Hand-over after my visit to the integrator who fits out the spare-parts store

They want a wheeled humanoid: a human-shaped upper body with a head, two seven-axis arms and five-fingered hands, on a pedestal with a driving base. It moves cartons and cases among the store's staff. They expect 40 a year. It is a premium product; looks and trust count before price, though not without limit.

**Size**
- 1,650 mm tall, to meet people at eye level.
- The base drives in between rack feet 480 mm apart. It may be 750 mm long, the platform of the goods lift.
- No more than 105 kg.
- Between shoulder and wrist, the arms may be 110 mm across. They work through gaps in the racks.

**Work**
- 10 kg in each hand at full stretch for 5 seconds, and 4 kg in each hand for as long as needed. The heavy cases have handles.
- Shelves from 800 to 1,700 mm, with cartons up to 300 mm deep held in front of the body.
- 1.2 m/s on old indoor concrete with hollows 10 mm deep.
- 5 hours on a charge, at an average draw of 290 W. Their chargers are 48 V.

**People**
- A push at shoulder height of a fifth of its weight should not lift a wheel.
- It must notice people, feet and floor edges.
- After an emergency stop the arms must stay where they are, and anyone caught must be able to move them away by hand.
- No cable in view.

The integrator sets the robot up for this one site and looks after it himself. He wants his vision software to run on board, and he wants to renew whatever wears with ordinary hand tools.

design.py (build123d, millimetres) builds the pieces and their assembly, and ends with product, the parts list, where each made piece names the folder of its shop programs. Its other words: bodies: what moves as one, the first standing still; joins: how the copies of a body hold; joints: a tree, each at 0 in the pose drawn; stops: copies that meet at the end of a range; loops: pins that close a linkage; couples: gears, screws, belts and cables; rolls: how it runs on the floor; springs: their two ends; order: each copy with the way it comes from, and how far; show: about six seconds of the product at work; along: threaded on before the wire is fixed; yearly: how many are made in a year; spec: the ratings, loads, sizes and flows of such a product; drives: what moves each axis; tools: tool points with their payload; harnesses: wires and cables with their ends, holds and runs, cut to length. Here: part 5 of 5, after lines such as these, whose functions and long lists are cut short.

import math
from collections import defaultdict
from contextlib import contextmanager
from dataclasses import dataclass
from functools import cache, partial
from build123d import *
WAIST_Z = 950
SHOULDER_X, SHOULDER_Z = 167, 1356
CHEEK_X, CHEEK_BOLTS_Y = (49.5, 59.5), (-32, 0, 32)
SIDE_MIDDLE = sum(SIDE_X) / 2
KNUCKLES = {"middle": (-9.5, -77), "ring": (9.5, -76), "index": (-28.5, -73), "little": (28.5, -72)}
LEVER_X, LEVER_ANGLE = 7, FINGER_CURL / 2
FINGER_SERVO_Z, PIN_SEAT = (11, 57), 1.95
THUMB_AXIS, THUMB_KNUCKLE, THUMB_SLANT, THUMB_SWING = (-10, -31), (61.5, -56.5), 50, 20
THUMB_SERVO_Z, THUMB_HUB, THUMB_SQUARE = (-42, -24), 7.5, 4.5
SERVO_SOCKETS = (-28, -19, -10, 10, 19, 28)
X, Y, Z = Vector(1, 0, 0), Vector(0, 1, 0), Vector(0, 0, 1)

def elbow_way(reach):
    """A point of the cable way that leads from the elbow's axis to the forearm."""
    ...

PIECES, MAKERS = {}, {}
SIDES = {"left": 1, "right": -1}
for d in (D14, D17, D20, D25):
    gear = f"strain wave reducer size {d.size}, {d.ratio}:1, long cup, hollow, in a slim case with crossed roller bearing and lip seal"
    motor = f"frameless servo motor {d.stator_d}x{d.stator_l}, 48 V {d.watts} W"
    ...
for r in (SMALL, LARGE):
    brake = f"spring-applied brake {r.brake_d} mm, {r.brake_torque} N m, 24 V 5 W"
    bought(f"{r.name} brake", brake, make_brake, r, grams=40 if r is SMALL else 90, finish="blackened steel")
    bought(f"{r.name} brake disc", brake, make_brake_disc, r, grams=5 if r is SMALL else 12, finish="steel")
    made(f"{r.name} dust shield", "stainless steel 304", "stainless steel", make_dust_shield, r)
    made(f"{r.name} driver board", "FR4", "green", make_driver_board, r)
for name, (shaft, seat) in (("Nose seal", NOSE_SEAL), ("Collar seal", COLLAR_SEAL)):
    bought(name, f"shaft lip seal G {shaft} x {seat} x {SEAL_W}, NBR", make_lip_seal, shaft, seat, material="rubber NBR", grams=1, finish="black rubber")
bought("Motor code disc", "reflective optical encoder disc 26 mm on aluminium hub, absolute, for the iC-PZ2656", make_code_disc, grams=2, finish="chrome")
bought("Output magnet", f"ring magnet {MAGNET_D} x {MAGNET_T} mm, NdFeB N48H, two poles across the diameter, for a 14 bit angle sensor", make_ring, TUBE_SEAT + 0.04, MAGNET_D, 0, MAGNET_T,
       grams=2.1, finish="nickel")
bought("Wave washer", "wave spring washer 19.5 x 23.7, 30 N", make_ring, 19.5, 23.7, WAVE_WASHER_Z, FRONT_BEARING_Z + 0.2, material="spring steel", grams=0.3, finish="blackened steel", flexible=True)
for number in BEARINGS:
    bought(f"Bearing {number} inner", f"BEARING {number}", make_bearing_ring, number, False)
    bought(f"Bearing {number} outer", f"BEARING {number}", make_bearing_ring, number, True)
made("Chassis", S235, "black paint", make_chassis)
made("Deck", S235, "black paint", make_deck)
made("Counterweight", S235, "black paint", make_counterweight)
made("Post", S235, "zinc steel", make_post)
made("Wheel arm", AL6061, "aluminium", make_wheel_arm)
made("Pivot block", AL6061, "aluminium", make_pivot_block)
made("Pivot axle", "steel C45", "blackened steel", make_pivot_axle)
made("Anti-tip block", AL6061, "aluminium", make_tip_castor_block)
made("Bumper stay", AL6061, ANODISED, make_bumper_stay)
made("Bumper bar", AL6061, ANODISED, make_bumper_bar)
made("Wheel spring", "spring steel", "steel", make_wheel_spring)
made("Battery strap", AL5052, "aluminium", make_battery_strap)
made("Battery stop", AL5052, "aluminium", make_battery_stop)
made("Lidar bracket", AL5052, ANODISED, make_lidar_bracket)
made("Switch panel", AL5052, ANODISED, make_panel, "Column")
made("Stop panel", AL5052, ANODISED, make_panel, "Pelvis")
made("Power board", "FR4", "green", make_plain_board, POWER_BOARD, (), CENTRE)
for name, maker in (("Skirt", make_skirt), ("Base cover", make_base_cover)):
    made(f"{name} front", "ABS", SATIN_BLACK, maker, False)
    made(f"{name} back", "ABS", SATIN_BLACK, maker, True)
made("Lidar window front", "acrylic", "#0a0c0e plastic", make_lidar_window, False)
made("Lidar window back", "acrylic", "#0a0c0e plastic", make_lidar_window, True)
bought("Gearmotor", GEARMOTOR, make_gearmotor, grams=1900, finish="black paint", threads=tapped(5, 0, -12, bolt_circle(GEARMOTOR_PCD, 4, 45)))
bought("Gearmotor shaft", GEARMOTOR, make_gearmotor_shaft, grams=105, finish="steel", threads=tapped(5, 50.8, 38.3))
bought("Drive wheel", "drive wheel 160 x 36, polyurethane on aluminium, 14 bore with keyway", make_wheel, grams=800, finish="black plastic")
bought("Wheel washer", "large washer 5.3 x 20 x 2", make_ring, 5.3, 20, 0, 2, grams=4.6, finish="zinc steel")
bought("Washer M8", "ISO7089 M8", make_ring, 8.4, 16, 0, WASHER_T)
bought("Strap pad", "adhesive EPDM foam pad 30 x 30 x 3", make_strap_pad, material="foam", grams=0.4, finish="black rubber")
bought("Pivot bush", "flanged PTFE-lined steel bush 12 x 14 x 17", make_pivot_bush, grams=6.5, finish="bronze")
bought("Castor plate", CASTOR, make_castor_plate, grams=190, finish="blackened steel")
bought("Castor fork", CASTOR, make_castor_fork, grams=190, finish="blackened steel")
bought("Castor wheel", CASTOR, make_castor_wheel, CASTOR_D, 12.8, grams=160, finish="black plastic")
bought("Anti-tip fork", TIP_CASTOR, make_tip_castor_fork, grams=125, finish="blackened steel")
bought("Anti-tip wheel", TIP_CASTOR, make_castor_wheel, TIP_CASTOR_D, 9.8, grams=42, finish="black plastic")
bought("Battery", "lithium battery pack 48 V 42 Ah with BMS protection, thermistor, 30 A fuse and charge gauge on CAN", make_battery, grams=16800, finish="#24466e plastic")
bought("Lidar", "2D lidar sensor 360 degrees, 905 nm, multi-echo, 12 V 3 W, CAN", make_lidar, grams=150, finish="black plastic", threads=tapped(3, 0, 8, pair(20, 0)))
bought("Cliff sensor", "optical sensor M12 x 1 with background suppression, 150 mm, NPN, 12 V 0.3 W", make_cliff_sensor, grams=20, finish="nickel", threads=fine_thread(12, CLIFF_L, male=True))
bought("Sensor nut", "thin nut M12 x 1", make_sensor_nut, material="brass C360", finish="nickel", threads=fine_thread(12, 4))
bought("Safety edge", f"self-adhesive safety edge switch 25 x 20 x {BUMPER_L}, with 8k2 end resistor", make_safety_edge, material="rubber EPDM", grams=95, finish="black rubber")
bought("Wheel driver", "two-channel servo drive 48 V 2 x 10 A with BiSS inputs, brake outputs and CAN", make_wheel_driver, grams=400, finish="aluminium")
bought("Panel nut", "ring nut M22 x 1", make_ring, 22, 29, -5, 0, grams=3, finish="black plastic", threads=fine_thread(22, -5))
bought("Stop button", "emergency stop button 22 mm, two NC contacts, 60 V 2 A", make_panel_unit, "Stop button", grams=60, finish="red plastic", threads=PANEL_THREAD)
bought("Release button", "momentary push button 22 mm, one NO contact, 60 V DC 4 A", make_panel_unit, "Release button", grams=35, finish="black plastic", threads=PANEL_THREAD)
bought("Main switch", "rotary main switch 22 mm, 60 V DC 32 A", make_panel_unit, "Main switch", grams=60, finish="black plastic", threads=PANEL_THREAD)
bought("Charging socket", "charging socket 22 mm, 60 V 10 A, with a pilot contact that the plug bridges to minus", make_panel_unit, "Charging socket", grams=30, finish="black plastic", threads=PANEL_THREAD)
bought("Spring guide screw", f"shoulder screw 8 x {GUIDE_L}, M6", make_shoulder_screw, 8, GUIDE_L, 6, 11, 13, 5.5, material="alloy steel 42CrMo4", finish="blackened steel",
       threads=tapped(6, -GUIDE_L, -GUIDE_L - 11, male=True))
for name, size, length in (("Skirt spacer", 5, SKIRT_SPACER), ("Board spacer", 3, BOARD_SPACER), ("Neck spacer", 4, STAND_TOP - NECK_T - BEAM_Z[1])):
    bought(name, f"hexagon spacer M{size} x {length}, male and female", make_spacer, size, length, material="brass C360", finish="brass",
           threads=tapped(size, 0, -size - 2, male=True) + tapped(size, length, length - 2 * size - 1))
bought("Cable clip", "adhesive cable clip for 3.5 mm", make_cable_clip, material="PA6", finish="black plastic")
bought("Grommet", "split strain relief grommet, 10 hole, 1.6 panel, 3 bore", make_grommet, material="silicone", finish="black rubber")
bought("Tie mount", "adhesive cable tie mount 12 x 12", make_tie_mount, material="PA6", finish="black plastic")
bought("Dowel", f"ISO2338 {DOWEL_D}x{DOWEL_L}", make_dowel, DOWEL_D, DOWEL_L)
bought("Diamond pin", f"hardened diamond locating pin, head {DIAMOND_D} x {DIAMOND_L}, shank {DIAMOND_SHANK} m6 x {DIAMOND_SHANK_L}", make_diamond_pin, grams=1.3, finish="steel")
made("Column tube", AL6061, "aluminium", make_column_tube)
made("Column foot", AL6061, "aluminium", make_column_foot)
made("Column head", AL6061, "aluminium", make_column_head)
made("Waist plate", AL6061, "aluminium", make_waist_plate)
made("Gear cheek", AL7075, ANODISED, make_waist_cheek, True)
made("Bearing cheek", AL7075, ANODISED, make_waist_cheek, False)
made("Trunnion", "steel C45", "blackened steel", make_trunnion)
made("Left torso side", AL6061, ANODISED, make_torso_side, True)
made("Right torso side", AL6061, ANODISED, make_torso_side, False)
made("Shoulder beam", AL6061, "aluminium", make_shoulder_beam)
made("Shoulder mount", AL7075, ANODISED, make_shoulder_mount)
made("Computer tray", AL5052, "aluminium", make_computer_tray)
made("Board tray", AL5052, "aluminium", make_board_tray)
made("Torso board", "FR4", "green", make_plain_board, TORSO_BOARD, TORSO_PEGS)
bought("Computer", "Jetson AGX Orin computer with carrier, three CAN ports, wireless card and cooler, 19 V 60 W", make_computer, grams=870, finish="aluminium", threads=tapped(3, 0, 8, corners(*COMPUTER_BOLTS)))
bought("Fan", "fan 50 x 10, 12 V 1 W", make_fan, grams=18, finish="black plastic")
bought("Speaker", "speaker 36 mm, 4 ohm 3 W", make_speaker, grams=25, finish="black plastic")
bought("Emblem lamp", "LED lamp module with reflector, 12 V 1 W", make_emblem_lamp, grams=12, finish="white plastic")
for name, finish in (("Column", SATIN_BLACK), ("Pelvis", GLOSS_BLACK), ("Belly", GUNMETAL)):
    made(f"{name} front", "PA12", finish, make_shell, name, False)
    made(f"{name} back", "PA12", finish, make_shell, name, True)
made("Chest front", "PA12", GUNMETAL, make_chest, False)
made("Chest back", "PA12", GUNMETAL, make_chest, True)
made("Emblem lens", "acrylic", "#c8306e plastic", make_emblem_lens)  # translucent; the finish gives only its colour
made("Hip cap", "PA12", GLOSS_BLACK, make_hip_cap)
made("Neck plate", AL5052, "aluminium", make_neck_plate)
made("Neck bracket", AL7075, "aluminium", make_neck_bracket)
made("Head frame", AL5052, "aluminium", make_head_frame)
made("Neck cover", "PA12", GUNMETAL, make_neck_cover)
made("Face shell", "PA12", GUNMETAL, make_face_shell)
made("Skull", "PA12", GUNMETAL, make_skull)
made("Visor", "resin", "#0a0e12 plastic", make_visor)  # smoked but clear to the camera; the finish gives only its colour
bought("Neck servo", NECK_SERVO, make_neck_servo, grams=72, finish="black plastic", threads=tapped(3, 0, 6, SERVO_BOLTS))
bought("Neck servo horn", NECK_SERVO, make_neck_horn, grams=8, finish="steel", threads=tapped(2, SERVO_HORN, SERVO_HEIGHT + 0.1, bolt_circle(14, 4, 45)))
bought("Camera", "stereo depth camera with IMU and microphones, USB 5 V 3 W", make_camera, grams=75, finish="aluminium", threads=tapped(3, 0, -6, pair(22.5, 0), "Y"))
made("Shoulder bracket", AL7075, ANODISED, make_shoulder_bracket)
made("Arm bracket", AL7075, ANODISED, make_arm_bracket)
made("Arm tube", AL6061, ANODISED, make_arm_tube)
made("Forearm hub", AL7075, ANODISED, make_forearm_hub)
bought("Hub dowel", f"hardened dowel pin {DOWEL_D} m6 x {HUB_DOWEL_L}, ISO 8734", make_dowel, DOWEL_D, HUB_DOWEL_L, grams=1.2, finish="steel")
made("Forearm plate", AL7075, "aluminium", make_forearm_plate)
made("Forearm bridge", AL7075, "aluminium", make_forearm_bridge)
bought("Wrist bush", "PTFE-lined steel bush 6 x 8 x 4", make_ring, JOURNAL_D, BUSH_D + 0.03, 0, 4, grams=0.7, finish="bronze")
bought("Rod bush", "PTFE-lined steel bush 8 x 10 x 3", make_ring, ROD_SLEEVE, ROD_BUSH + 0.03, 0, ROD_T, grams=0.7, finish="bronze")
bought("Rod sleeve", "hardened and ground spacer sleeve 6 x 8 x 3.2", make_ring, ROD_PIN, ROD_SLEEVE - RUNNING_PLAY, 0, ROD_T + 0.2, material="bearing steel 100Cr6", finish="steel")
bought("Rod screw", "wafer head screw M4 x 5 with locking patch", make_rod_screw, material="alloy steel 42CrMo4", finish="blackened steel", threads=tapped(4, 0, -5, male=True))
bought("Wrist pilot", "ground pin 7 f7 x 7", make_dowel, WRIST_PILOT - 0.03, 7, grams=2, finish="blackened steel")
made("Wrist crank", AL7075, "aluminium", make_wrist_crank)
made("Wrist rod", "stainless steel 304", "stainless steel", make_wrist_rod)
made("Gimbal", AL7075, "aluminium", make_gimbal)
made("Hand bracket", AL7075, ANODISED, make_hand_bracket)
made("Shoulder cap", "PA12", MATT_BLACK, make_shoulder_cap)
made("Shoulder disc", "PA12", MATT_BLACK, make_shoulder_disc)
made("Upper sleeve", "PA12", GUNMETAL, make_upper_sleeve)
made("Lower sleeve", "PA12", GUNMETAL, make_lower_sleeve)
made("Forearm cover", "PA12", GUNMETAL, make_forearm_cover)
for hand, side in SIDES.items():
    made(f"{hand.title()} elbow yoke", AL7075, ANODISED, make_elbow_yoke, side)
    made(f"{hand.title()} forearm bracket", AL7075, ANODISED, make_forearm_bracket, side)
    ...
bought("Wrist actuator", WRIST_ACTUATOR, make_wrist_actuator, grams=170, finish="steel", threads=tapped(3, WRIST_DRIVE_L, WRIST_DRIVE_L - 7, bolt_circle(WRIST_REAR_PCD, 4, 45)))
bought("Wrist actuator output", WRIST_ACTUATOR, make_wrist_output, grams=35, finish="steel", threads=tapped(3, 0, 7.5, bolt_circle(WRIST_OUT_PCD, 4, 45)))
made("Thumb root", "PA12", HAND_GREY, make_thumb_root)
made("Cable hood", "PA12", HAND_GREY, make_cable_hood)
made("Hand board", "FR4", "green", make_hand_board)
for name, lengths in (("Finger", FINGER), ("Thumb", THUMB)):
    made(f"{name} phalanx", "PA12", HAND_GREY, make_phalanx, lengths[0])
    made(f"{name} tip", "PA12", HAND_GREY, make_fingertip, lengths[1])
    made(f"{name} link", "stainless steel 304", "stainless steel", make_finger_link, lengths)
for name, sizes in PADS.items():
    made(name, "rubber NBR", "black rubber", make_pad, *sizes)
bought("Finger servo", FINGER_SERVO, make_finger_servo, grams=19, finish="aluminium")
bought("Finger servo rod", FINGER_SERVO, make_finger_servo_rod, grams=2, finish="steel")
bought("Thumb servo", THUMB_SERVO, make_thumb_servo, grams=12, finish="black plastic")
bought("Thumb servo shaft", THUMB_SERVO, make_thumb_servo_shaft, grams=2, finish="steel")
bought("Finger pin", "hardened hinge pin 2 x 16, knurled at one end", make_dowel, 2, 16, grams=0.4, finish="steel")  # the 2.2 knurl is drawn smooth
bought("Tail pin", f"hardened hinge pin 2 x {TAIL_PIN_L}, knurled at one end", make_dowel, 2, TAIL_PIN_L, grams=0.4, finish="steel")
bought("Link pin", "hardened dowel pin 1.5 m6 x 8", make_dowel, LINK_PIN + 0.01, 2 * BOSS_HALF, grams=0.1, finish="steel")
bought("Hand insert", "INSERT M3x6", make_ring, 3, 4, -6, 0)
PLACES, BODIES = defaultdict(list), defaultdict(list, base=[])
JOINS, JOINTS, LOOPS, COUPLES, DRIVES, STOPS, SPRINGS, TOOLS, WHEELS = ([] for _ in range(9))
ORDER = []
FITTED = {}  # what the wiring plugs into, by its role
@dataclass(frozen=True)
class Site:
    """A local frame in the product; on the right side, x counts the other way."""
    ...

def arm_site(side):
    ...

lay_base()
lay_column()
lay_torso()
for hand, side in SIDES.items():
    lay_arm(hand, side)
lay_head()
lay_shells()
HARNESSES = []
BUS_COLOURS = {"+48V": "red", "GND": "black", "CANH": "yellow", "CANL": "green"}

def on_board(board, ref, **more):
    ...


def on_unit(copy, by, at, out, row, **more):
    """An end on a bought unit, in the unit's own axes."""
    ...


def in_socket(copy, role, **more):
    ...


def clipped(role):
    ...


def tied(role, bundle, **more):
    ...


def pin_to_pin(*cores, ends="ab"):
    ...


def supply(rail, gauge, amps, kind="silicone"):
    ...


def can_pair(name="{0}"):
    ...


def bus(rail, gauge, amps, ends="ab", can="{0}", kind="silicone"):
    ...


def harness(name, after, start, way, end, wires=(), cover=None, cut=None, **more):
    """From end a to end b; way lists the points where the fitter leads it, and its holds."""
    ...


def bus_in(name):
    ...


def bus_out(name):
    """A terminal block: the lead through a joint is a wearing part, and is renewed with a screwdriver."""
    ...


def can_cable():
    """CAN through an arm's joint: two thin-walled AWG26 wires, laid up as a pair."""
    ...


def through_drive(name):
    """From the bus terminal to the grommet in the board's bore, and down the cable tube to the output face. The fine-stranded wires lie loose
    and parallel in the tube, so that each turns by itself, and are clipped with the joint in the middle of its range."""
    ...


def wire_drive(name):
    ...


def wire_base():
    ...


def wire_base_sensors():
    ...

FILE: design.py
def wire_trunk():
    """Up the column: each arm's feed and the logic rail through the hollow trunnion, and the waist's feed with the CAN, which goes on through the waist drive."""
    power, torso, on_bench = FITTED["Power board"], FITTED["Torso board"], FITTED["release"]
    (right, ground), (left, _) = (supply(f"{hand}_FEED48", 16, 4.2, "PTFE flex") for hand in ("RIGHT", "LEFT"))
    logic, logic_ground = supply("LOGIC48", 22, 1.8, "PTFE flex")
    way = [(25, -120, 215), (-22, -46, 270), (-34, -34, 300), tied("trunk foot", 6), tied("trunk head", 6), (-35, -8, 856), (-40, -2, 925), (-CHEEK_X[1], 0, WAIST_Z), (-76, 0, 965),
           tied("right side", 6, after=torso), (-SIDE_MIDDLE, 0, 1075), (-35, 45, 1095), (-28, 64, 1150)]
    harness("trunk", on_bench, on_board(power, "J4", after="@column"), way, on_board(torso, "J1", out=[0, 0, -1], after=torso), pin_to_pin(right, logic_ground, left, ground, logic, ground), "braid")
    harness("waist feed", on_bench, on_board(power, "J5", after="@column"), [(0, -118, 205), (-34, -40, 265), (-44, -26, 300), tied("waist foot", 5), tied("waist head", 5), (-34, 14, 856)],
            {**bus_in("waist"), "after": "@waist yoke"}, bus("WAIST48>+48V", 20, 5), "twisted")
    harness("waist CAN", torso, bus_out("waist"), [*through_drive("waist"), (77, 0, 960), tied("left side", 3), (SIDE_MIDDLE, 0, 1075), (35, 45, 1095), (28, 62, 1150)],
            on_board(torso, "J2"), [[net, f"a.{pin + 2}", f"b.{pin}", f"AWG24 silicone {BUS_COLOURS[net]}", 0.05] for pin, net in enumerate(("CANH", "CANL"), 1)], "twisted")


def wire_torso():
    board, computer, last = FITTED["Torso board"], "Computer-1", "Speaker-2"
    harness("computer", last, on_board(board, "J5"), [(0, 55, 1165), (0, 32, 1122), (0, 5, 1112)], in_socket(computer, "supply"), bus("+19V", 18, 3.7), "twisted")
    harness("arm buses", last, on_board(board, "J10"), [(15, 57, 1170), (16, 36, 1128), (16, 16, 1120)], in_socket(computer, "arms"), pin_to_pin(*can_pair("LEFT_{0}"), *can_pair("RIGHT_{0}")), "twisted")
    harness("lamp", last, on_unit("Emblem lamp-1", "lead", (14, 14, 1), Y, X, pitch=1.5), [(26, -40, 1319), tied("beam", 2), (24, 50, 1317)], on_board(board, "J9"), pin_to_pin(*supply("+12V", 26, 0.1)), "twisted")
    for number, (hand, side) in enumerate(SIDES.items(), 1):
        site = Site(Location(), side)
        harness(f"{hand} fan", last, on_unit(f"Fan-{number}", "lead", (25, 0, 7), X, Y, pitch=1.2), [site.point((70, 56, 1258))], on_board(board, f"J{number + 6}"), pin_to_pin(*supply("+12V", 26, 0.1)), "twisted")
        harness(f"{hand} speaker", last, on_unit(f"Speaker-{number}", "lead", (0, -19 * side, 1.8), Y * -side, X, pitch=1.2), [site.point((66, -2, 1140)), site.point((48, -8, 1124))],
                in_socket(computer, hand), pin_to_pin(("SPEAKER+", "AWG26 silicone white", 0.5), ("SPEAKER-", "AWG26 silicone black", 0.5)), "twisted")
    harness("neck yaw", "Neck bracket-1", on_board(board, "J6"), [(-14, 52, 1345), (-30, 10, 1384), (-28, -16, 1387)], in_socket("Neck servo-1", "in"), bus("+12V_NECK", 24, 1), "twisted")
    harness("neck pitch", "@head frame", in_socket("Neck servo-1", "out"), [(28, -12, 1388), (24, 18, 1396), (8, 22, 1425), (5, 24, 1465)], in_socket("Neck servo-2", "in"), bus("+12V_NECK", 26, 0.5), "twisted")
    harness("camera", "@head frame", in_socket(computer, "camera", after=computer), [(0, 19, 1315), (-5, 21, 1400), (-10, 22, 1470), (-6, 16, 1525)], in_socket("Camera-1", "USB"),
            cables=[{"kind": "USB flex cable", "d": 3, "from": "a", "to": "b", "amps": 0.7}])


def wire_arm(hand, side):
    number, arm, top = 1 if side > 0 else 2, arm_site(side), Site(Pos(side * SHOULDER_X, 0, SHOULDER_Z), side)
    names = [f"{hand} {name}" for name in ("shoulder pitch", "shoulder roll", "arm twist", "elbow", "forearm twist")]
    inlet = lambda index, x, y, rise: FITTED[names[index]]["site"].point((x, y, FITTED[names[index]]["drive"].board_z + rise))
    for name in names:
        wire_drive(name)
    harness(f"{hand} arm feed", "Speaker-2", on_board(FITTED["Torso board"], f"J{number + 2}"), [(side * 34, 58, 1335), inlet(0, -32, 8, 7)], bus_in(names[0]),
            bus(f"{hand.upper()}48>+48V", 20, 4, can=hand.upper() + "_{0}>{0}", kind="PTFE flex"), "twisted")
    links = {
        "shoulder": (f"@{names[1]} drive", [top.point((-39.5, 6, 0)), clipped(f"{hand} shoulder clip"), inlet(1, -28, 11, 9.5)]),
        "upper arm": (f"@{hand} upper arm", [arm.point((0, -44, -6)), clipped(f"{hand} upper arm clip"), arm.point((0, -39, -50)), inlet(2, -23, 8, 11.5)]),
        "elbow link": (f"@{names[3]} drive", [arm.point((0, 6, -195)), clipped(f"{hand} elbow link clip"), inlet(3, -21, 15, 8)]),
        "cuff": (f"@{hand} cuff", [arm.point((38, *elbow_way(6))), clipped(f"{hand} cuff clip"), arm.point((32, *elbow_way(37))), inlet(4, -22, 8, 11)]),
    }
    for index, (link, (after, way)) in enumerate(links.items()):
        on_bench = {"after": f"Arm bracket-{number}"} if link == "upper arm" else {}
        harness(f"{hand} {link}", after, bus_out(names[index]), through_drive(names[index]) + way, bus_in(names[index + 1]) | on_bench,
                pin_to_pin(*supply("+48V", 20, 3.5 - index / 2, "PTFE flex")), cables=can_cable())
    a6, a7 = FITTED[f"{hand} wrist"]
    palm, board = (FITTED[f"{hand} hand"][key] for key in ("site", "board"))
    fused = [["WRIST48", "a.5", "b.1", "AWG24 PTFE flex red", 1.5], ["GND", "a.2", "b.2", "AWG24 PTFE flex black", 1.5]]
    harness(f"{hand} forearm", f"@{hand} wrist", bus_out(names[4]), through_drive(names[4]), in_socket(a6, "in"), fused, cables=can_cable())
    harness(f"{hand} wrist", a7, in_socket(a6, "out", after=a6), [arm.point((0, 3, -445))], in_socket(a7, "in"), bus("WRIST48", 26, 1.2), "twisted")
    harness(f"{hand} hand", board, on_board(board, "J1"), [palm.point(p) for p in ((-6, 8, -12), (-3, 23, -8), (0, 26, 10), (0, 24, 32))],
            in_socket(a7, "back", after=f"@{hand} hand with bracket"), bus("+48V", 26, 0.9), "twisted")
    for digit, y in zip(("thumb", "index", "swing", "middle", "ring", "little"), SERVO_SOCKETS):
        if digit == "swing":
            start, way = on_unit(FITTED[f"{hand} hand"]["swing servo"], "lead", (0, 12, THUMB_SERVO_Z[1]), Z, Y, pitch=0.9), [(-7, -14, -15)]
        else:
            start = on_unit(FITTED[f"{hand} {digit}"][0], "lead", (LEVER_X - 4, 0, FINGER_SERVO_Z[1]), Z, Y, pitch=0.9)
            way = [(THUMB_AXIS[0] + 4.5, THUMB_AXIS[1] - 3, -11.5)] if digit == "thumb" else [(1, (y + KNUCKLES[digit][0]) / 2, -13)]
        after = f"@{hand} thumb" if digit in ("thumb", "swing") else board
        socket = 2 + SERVO_SOCKETS.index(-side * y)
        harness(f"{hand} {digit} servo", after, start, [palm.point(p) for p in way], on_board(board, f"J{socket}", keyed="numbered label"),
                pin_to_pin(*supply(f"SERVO{socket}", 30, 0.6), (f"DATA{socket}", "AWG30 silicone white", 0.01)))


wire_base()
wire_base_sensors()
wire_drive("waist")
wire_trunk()
wire_torso()
for hand, side in SIDES.items():
    wire_arm(hand, side)

def copies(name):
    piece = MAKERS[name]()
    return [location * piece for location in PLACES[name]]


if __name__ == "__main__":
    assembly = Compound(children=[
        *copies("Housing 14"),  # Housing 14
        *copies("Rotor shaft 14"),  # Rotor shaft 14
        *copies("Cable tube 14"),  # Cable tube 14
        *copies("Seal plate 14"),  # Seal plate 14
        *copies("Gear case 14"),  # Gear case 14
        *copies("Gear output 14"),  # Gear output 14
        *copies("Wave generator 14"),  # Wave generator 14
        *copies("Stator 14"),  # Stator 14
        *copies("Rotor 14"),  # Rotor 14
        *copies("Housing seal 14"),  # Housing seal 14
        *copies("Housing 17"),  # Housing 17
        *copies("Rotor shaft 17"),  # Rotor shaft 17
        *copies("Cable tube 17"),  # Cable tube 17
        *copies("Seal plate 17"),  # Seal plate 17
        *copies("Gear case 17"),  # Gear case 17
        *copies("Gear output 17"),  # Gear output 17
        *copies("Wave generator 17"),  # Wave generator 17
        *copies("Stator 17"),  # Stator 17
        *copies("Rotor 17"),  # Rotor 17
        *copies("Housing seal 17"),  # Housing seal 17
        *copies("Housing 20"),  # Housing 20
        *copies("Rotor shaft 20"),  # Rotor shaft 20
        *copies("Cable tube 20"),  # Cable tube 20
        *copies("Seal plate 20"),  # Seal plate 20
        *copies("Gear case 20"),  # Gear case 20
        *copies("Gear output 20"),  # Gear output 20
        *copies("Wave generator 20"),  # Wave generator 20
        *copies("Stator 20"),  # Stator 20
        *copies("Rotor 20"),  # Rotor 20
        *copies("Housing seal 20"),  # Housing seal 20
        *copies("Housing 25"),  # Housing 25
        *copies("Rotor shaft 25"),  # Rotor shaft 25
        *copies("Cable tube 25"),  # Cable tube 25
        *copies("Seal plate 25"),  # Seal plate 25
        *copies("Gear case 25"),  # Gear case 25
        *copies("Gear output 25"),  # Gear output 25
        *copies("Wave generator 25"),  # Wave generator 25
        *copies("Stator 25"),  # Stator 25
        *copies("Rotor 25"),  # Rotor 25
        *copies("Housing seal 25"),  # Housing seal 25
        *copies("Small brake"),  # Small brake
        *copies("Small brake disc"),  # Small brake disc
        *copies("Small dust shield"),  # Small dust shield
        *copies("Small driver board"),  # Small driver board
        *copies("Large brake"),  # Large brake
        *copies("Large brake disc"),  # Large brake disc
        *copies("Large dust shield"),  # Large dust shield
        *copies("Large driver board"),  # Large driver board
        *copies("Nose seal"),  # Nose seal
        *copies("Collar seal"),  # Collar seal
        *copies("Motor code disc"),  # Motor code disc
        *copies("Output magnet"),  # Output magnet
        *copies("Wave washer"),  # Wave washer
        *copies("Bearing 6802 inner"),  # Bearing 6802 inner
        *copies("Bearing 6802 outer"),  # Bearing 6802 outer
        *copies("Bearing 6805 inner"),  # Bearing 6805 inner
        *copies("Bearing 6805 outer"),  # Bearing 6805 outer
        *copies("Chassis"),  # Chassis
        *copies("Deck"),  # Deck
        *copies("Counterweight"),  # Counterweight
        *copies("Post"),  # Post
        *copies("Wheel arm"),  # Wheel arm
        *copies("Pivot block"),  # Pivot block
        *copies("Pivot axle"),  # Pivot axle
        *copies("Anti-tip block"),  # Anti-tip block
        *copies("Bumper stay"),  # Bumper stay
        *copies("Bumper bar"),  # Bumper bar
        *copies("Wheel spring"),  # Wheel spring
        *copies("Battery strap"),  # Battery strap
        *copies("Battery stop"),  # Battery stop
        *copies("Lidar bracket"),  # Lidar bracket
        *copies("Switch panel"),  # Switch panel
        *copies("Stop panel"),  # Stop panel
        *copies("Power board"),  # Power board
        *copies("Skirt front"),  # Skirt front
        *copies("Skirt back"),  # Skirt back
        *copies("Base cover front"),  # Base cover front
        *copies("Base cover back"),  # Base cover back
        *copies("Lidar window front"),  # Lidar window front
        *copies("Lidar window back"),  # Lidar window back
        *copies("Gearmotor"),  # Gearmotor
        *copies("Gearmotor shaft"),  # Gearmotor shaft
        *copies("Drive wheel"),  # Drive wheel
        *copies("Wheel washer"),  # Wheel washer
        *copies("Washer M8"),  # Washer M8
        *copies("Strap pad"),  # Strap pad
        *copies("Pivot bush"),  # Pivot bush
        *copies("Castor plate"),  # Castor plate
        *copies("Castor fork"),  # Castor fork
        *copies("Castor wheel"),  # Castor wheel
        *copies("Anti-tip fork"),  # Anti-tip fork
        *copies("Anti-tip wheel"),  # Anti-tip wheel
        *copies("Battery"),  # Battery
        *copies("Lidar"),  # Lidar
        *copies("Cliff sensor"),  # Cliff sensor
        *copies("Sensor nut"),  # Sensor nut
        *copies("Safety edge"),  # Safety edge
        *copies("Wheel driver"),  # Wheel driver
        *copies("Panel nut"),  # Panel nut
        *copies("Stop button"),  # Stop button
        *copies("Release button"),  # Release button
        *copies("Main switch"),  # Main switch
        *copies("Charging socket"),  # Charging socket
        *copies("Spring guide screw"),  # Spring guide screw
        *copies("Skirt spacer"),  # Skirt spacer
        *copies("Board spacer"),  # Board spacer
        *copies("Neck spacer"),  # Neck spacer
        *copies("Cable clip"),  # Cable clip
        *copies("Grommet"),  # Grommet
        *copies("Tie mount"),  # Tie mount
        *copies("Dowel"),  # Dowel
        *copies("Diamond pin"),  # Diamond pin
        *copies("Column tube"),  # Column tube
        *copies("Column foot"),  # Column foot
        *copies("Column head"),  # Column head
        *copies("Waist plate"),  # Waist plate
        *copies("Gear cheek"),  # Gear cheek
        *copies("Bearing cheek"),  # Bearing cheek
        *copies("Trunnion"),  # Trunnion
        *copies("Left torso side"),  # Left torso side
        *copies("Right torso side"),  # Right torso side
        *copies("Shoulder beam"),  # Shoulder beam
        *copies("Shoulder mount"),  # Shoulder mount
        *copies("Computer tray"),  # Computer tray
        *copies("Board tray"),  # Board tray
        *copies("Torso board"),  # Torso board
        *copies("Computer"),  # Computer
        *copies("Fan"),  # Fan
        *copies("Speaker"),  # Speaker
        *copies("Emblem lamp"),  # Emblem lamp
        *copies("Column front"),  # Column front
        *copies("Column back"),  # Column back
        *copies("Pelvis front"),  # Pelvis front
        *copies("Pelvis back"),  # Pelvis back
        *copies("Belly front"),  # Belly front
        *copies("Belly back"),  # Belly back
        *copies("Chest front"),  # Chest front
        *copies("Chest back"),  # Chest back
        *copies("Emblem lens"),  # Emblem lens
        *copies("Hip cap"),  # Hip cap
        *copies("Neck plate"),  # Neck plate
        *copies("Neck bracket"),  # Neck bracket
        *copies("Head frame"),  # Head frame
        *copies("Neck cover"),  # Neck cover
        *copies("Face shell"),  # Face shell
        *copies("Skull"),  # Skull
        *copies("Visor"),  # Visor
        *copies("Neck servo"),  # Neck servo
        *copies("Neck servo horn"),  # Neck servo horn
        *copies("Camera"),  # Camera
        *copies("Shoulder bracket"),  # Shoulder bracket
        *copies("Arm bracket"),  # Arm bracket
        *copies("Arm tube"),  # Arm tube
        *copies("Forearm hub"),  # Forearm hub
        *copies("Hub dowel"),  # Hub dowel
        *copies("Forearm plate"),  # Forearm plate
        *copies("Forearm bridge"),  # Forearm bridge
        *copies("Wrist bush"),  # Wrist bush
        *copies("Rod bush"),  # Rod bush
        *copies("Rod sleeve"),  # Rod sleeve
        *copies("Rod screw"),  # Rod screw
        *copies("Wrist pilot"),  # Wrist pilot
        *copies("Wrist crank"),  # Wrist crank
        *copies("Wrist rod"),  # Wrist rod
        *copies("Gimbal"),  # Gimbal
        *copies("Hand bracket"),  # Hand bracket
        *copies("Shoulder cap"),  # Shoulder cap
        *copies("Shoulder disc"),  # Shoulder disc
        *copies("Upper sleeve"),  # Upper sleeve
        *copies("Lower sleeve"),  # Lower sleeve
        *copies("Forearm cover"),  # Forearm cover
        *copies("Left elbow yoke"),  # Left elbow yoke
        *copies("Left forearm bracket"),  # Left forearm bracket
        *copies("Left elbow cap"),  # Left elbow cap
        *copies("Left elbow disc"),  # Left elbow disc
        *copies("Left cuff"),  # Left cuff
        *copies("Left hand back"),  # Left hand back
        *copies("Left palm"),  # Left palm
        *copies("Right elbow yoke"),  # Right elbow yoke
        *copies("Right forearm bracket"),  # Right forearm bracket
        *copies("Right elbow cap"),  # Right elbow cap
        *copies("Right elbow disc"),  # Right elbow disc
        *copies("Right cuff"),  # Right cuff
        *copies("Right hand back"),  # Right hand back
        *copies("Right palm"),  # Right palm
        *copies("Wrist actuator"),  # Wrist actuator
        *copies("Wrist actuator output"),  # Wrist actuator output
        *copies("Thumb root"),  # Thumb root
        *copies("Cable hood"),  # Cable hood
        *copies("Hand board"),  # Hand board
        *copies("Finger phalanx"),  # Finger phalanx
        *copies("Finger tip"),  # Finger tip
        *copies("Finger link"),  # Finger link
        *copies("Thumb phalanx"),  # Thumb phalanx
        *copies("Thumb tip"),  # Thumb tip
        *copies("Thumb link"),  # Thumb link
        *copies("Bump pad"),  # Bump pad
        *copies("Palm pad"),  # Palm pad
        *copies("Long pad"),  # Long pad
        *copies("Short pad"),  # Short pad
        *copies("Finger servo"),  # Finger servo
        *copies("Finger servo rod"),  # Finger servo rod
        *copies("Thumb servo"),  # Thumb servo
        *copies("Thumb servo shaft"),  # Thumb servo shaft
        *copies("Finger pin"),  # Finger pin
        *copies("Tail pin"),  # Tail pin
        *copies("Link pin"),  # Link pin
        *copies("Hand insert"),  # Hand insert
        *copies("Countersunk screw M10x25"),  # Countersunk screw M10x25
        *copies("Cap screw M5x25"),  # Cap screw M5x25
        *copies("Cap screw M5x12"),  # Cap screw M5x12
        *copies("Cap screw M6x20"),  # Cap screw M6x20
        *copies("Cap screw M6x12"),  # Cap screw M6x12
        *copies("Cap screw M6x50"),  # Cap screw M6x50
        *copies("Cap screw M8x60"),  # Cap screw M8x60
        *copies("Countersunk screw M5x16"),  # Countersunk screw M5x16
        *copies("Cap screw M5x20"),  # Cap screw M5x20
        *copies("Cap screw M3x8"),  # Cap screw M3x8
        *copies("Cap screw M4x10"),  # Cap screw M4x10
        *copies("Cap screw M3x6"),  # Cap screw M3x6
        *copies("Button screw M5x10"),  # Button screw M5x10
        *copies("Button screw M4x8"),  # Button screw M4x8
        *copies("Cap screw M8x20"),  # Cap screw M8x20
        *copies("Cap screw M2x14"),  # Cap screw M2x14
        *copies("Cap screw M2x6"),  # Cap screw M2x6
        *copies("Cap screw M4x45"),  # Cap screw M4x45
        *copies("Countersunk screw M6x25"),  # Countersunk screw M6x25
        *copies("Cap screw M6x16"),  # Cap screw M6x16
        *copies("Cap screw M5x16"),  # Cap screw M5x16
        *copies("Cap screw M3x40"),  # Cap screw M3x40
        *copies("Cap screw M4x12"),  # Cap screw M4x12
        *copies("Cap screw M3x20"),  # Cap screw M3x20
        *copies("Cap screw M2x8"),  # Cap screw M2x8
        *copies("Cap screw M3x30"),  # Cap screw M3x30
        *copies("Cap screw M3x14"),  # Cap screw M3x14
        *copies("Countersunk screw M3x8"),  # Countersunk screw M3x8
        *copies("Cap screw M3x35"),  # Cap screw M3x35
        *copies("Tapping screw 2.9x13"),  # Tapping screw 2.9x13
        *copies("Countersunk screw M3x10"),  # Countersunk screw M3x10
        *copies("Cap screw M3x10"),  # Cap screw M3x10
        *copies("Tapping screw 2.2x6.5"),  # Tapping screw 2.2x6.5
        *copies("Cap screw M4x8"),  # Cap screw M4x8
    ])


def both(**moves):
    return {f"{hand} {joint.replace('_', ' ')}": value for hand in SIDES for joint, value in moves.items()}


def grip(stroke):
    return both(index=stroke, middle=stroke, ring=stroke, little=stroke, thumb=stroke / 3)


def poses(*steps):
    pose = {drive["joint"]: 0 for drive in DRIVES if not drive["joint"].endswith("wheel")}
    return [{"move": (pose := pose | change), "seconds": seconds} for seconds, change in steps]


product = {
    "name": "Spaceo wheeled humanoid robot",
    "yearly": 40,
    "pieces": PIECES,
    "bodies": BODIES,
    "joins": JOINS,
    "joints": JOINTS,
    "stops": STOPS,
    "loops": LOOPS,
    "couples": COUPLES,
    "springs": SPRINGS,
    "drives": DRIVES,
    "tools": TOOLS,
    "rolls": {"along": [0, -1, 0], "wheels": WHEELS},
    "harnesses": HARNESSES,
    "order": ORDER,
    "show": poses(
        (1.2, {"roll": 300, "neck yaw": 40, **both(shoulder_roll=20, elbow=40)}),
        (1.4, {"waist": 20, "neck yaw": 0, "neck pitch": 12, **both(shoulder_pitch=55, shoulder_roll=10, arm_twist=10, elbow=50, wrist_flexion=-20, wrist_deviation=10)}),
        (0.7, {**both(shoulder_roll=2, arm_twist=-10, wrist_flexion=0, thumb_swing=18), **grip(6)}),
        (1.4, {"waist": 0, "neck pitch": -8, "neck yaw": -40, **both(shoulder_pitch=25, elbow=95, forearm_twist=35, wrist_deviation=-25)}),
        (1.2, {"neck yaw": 0, "neck pitch": 0, **both(shoulder_pitch=70, elbow=25, forearm_twist=0, wrist_deviation=0)}),
        (0.7, {**both(shoulder_roll=14, arm_twist=0, thumb_swing=0), **grip(0)}),
    ),
    "spec": {"size": [None, None, 1650], "grams": 99800, "volts": 48, "watts": 290, "run_hours": 5},
}
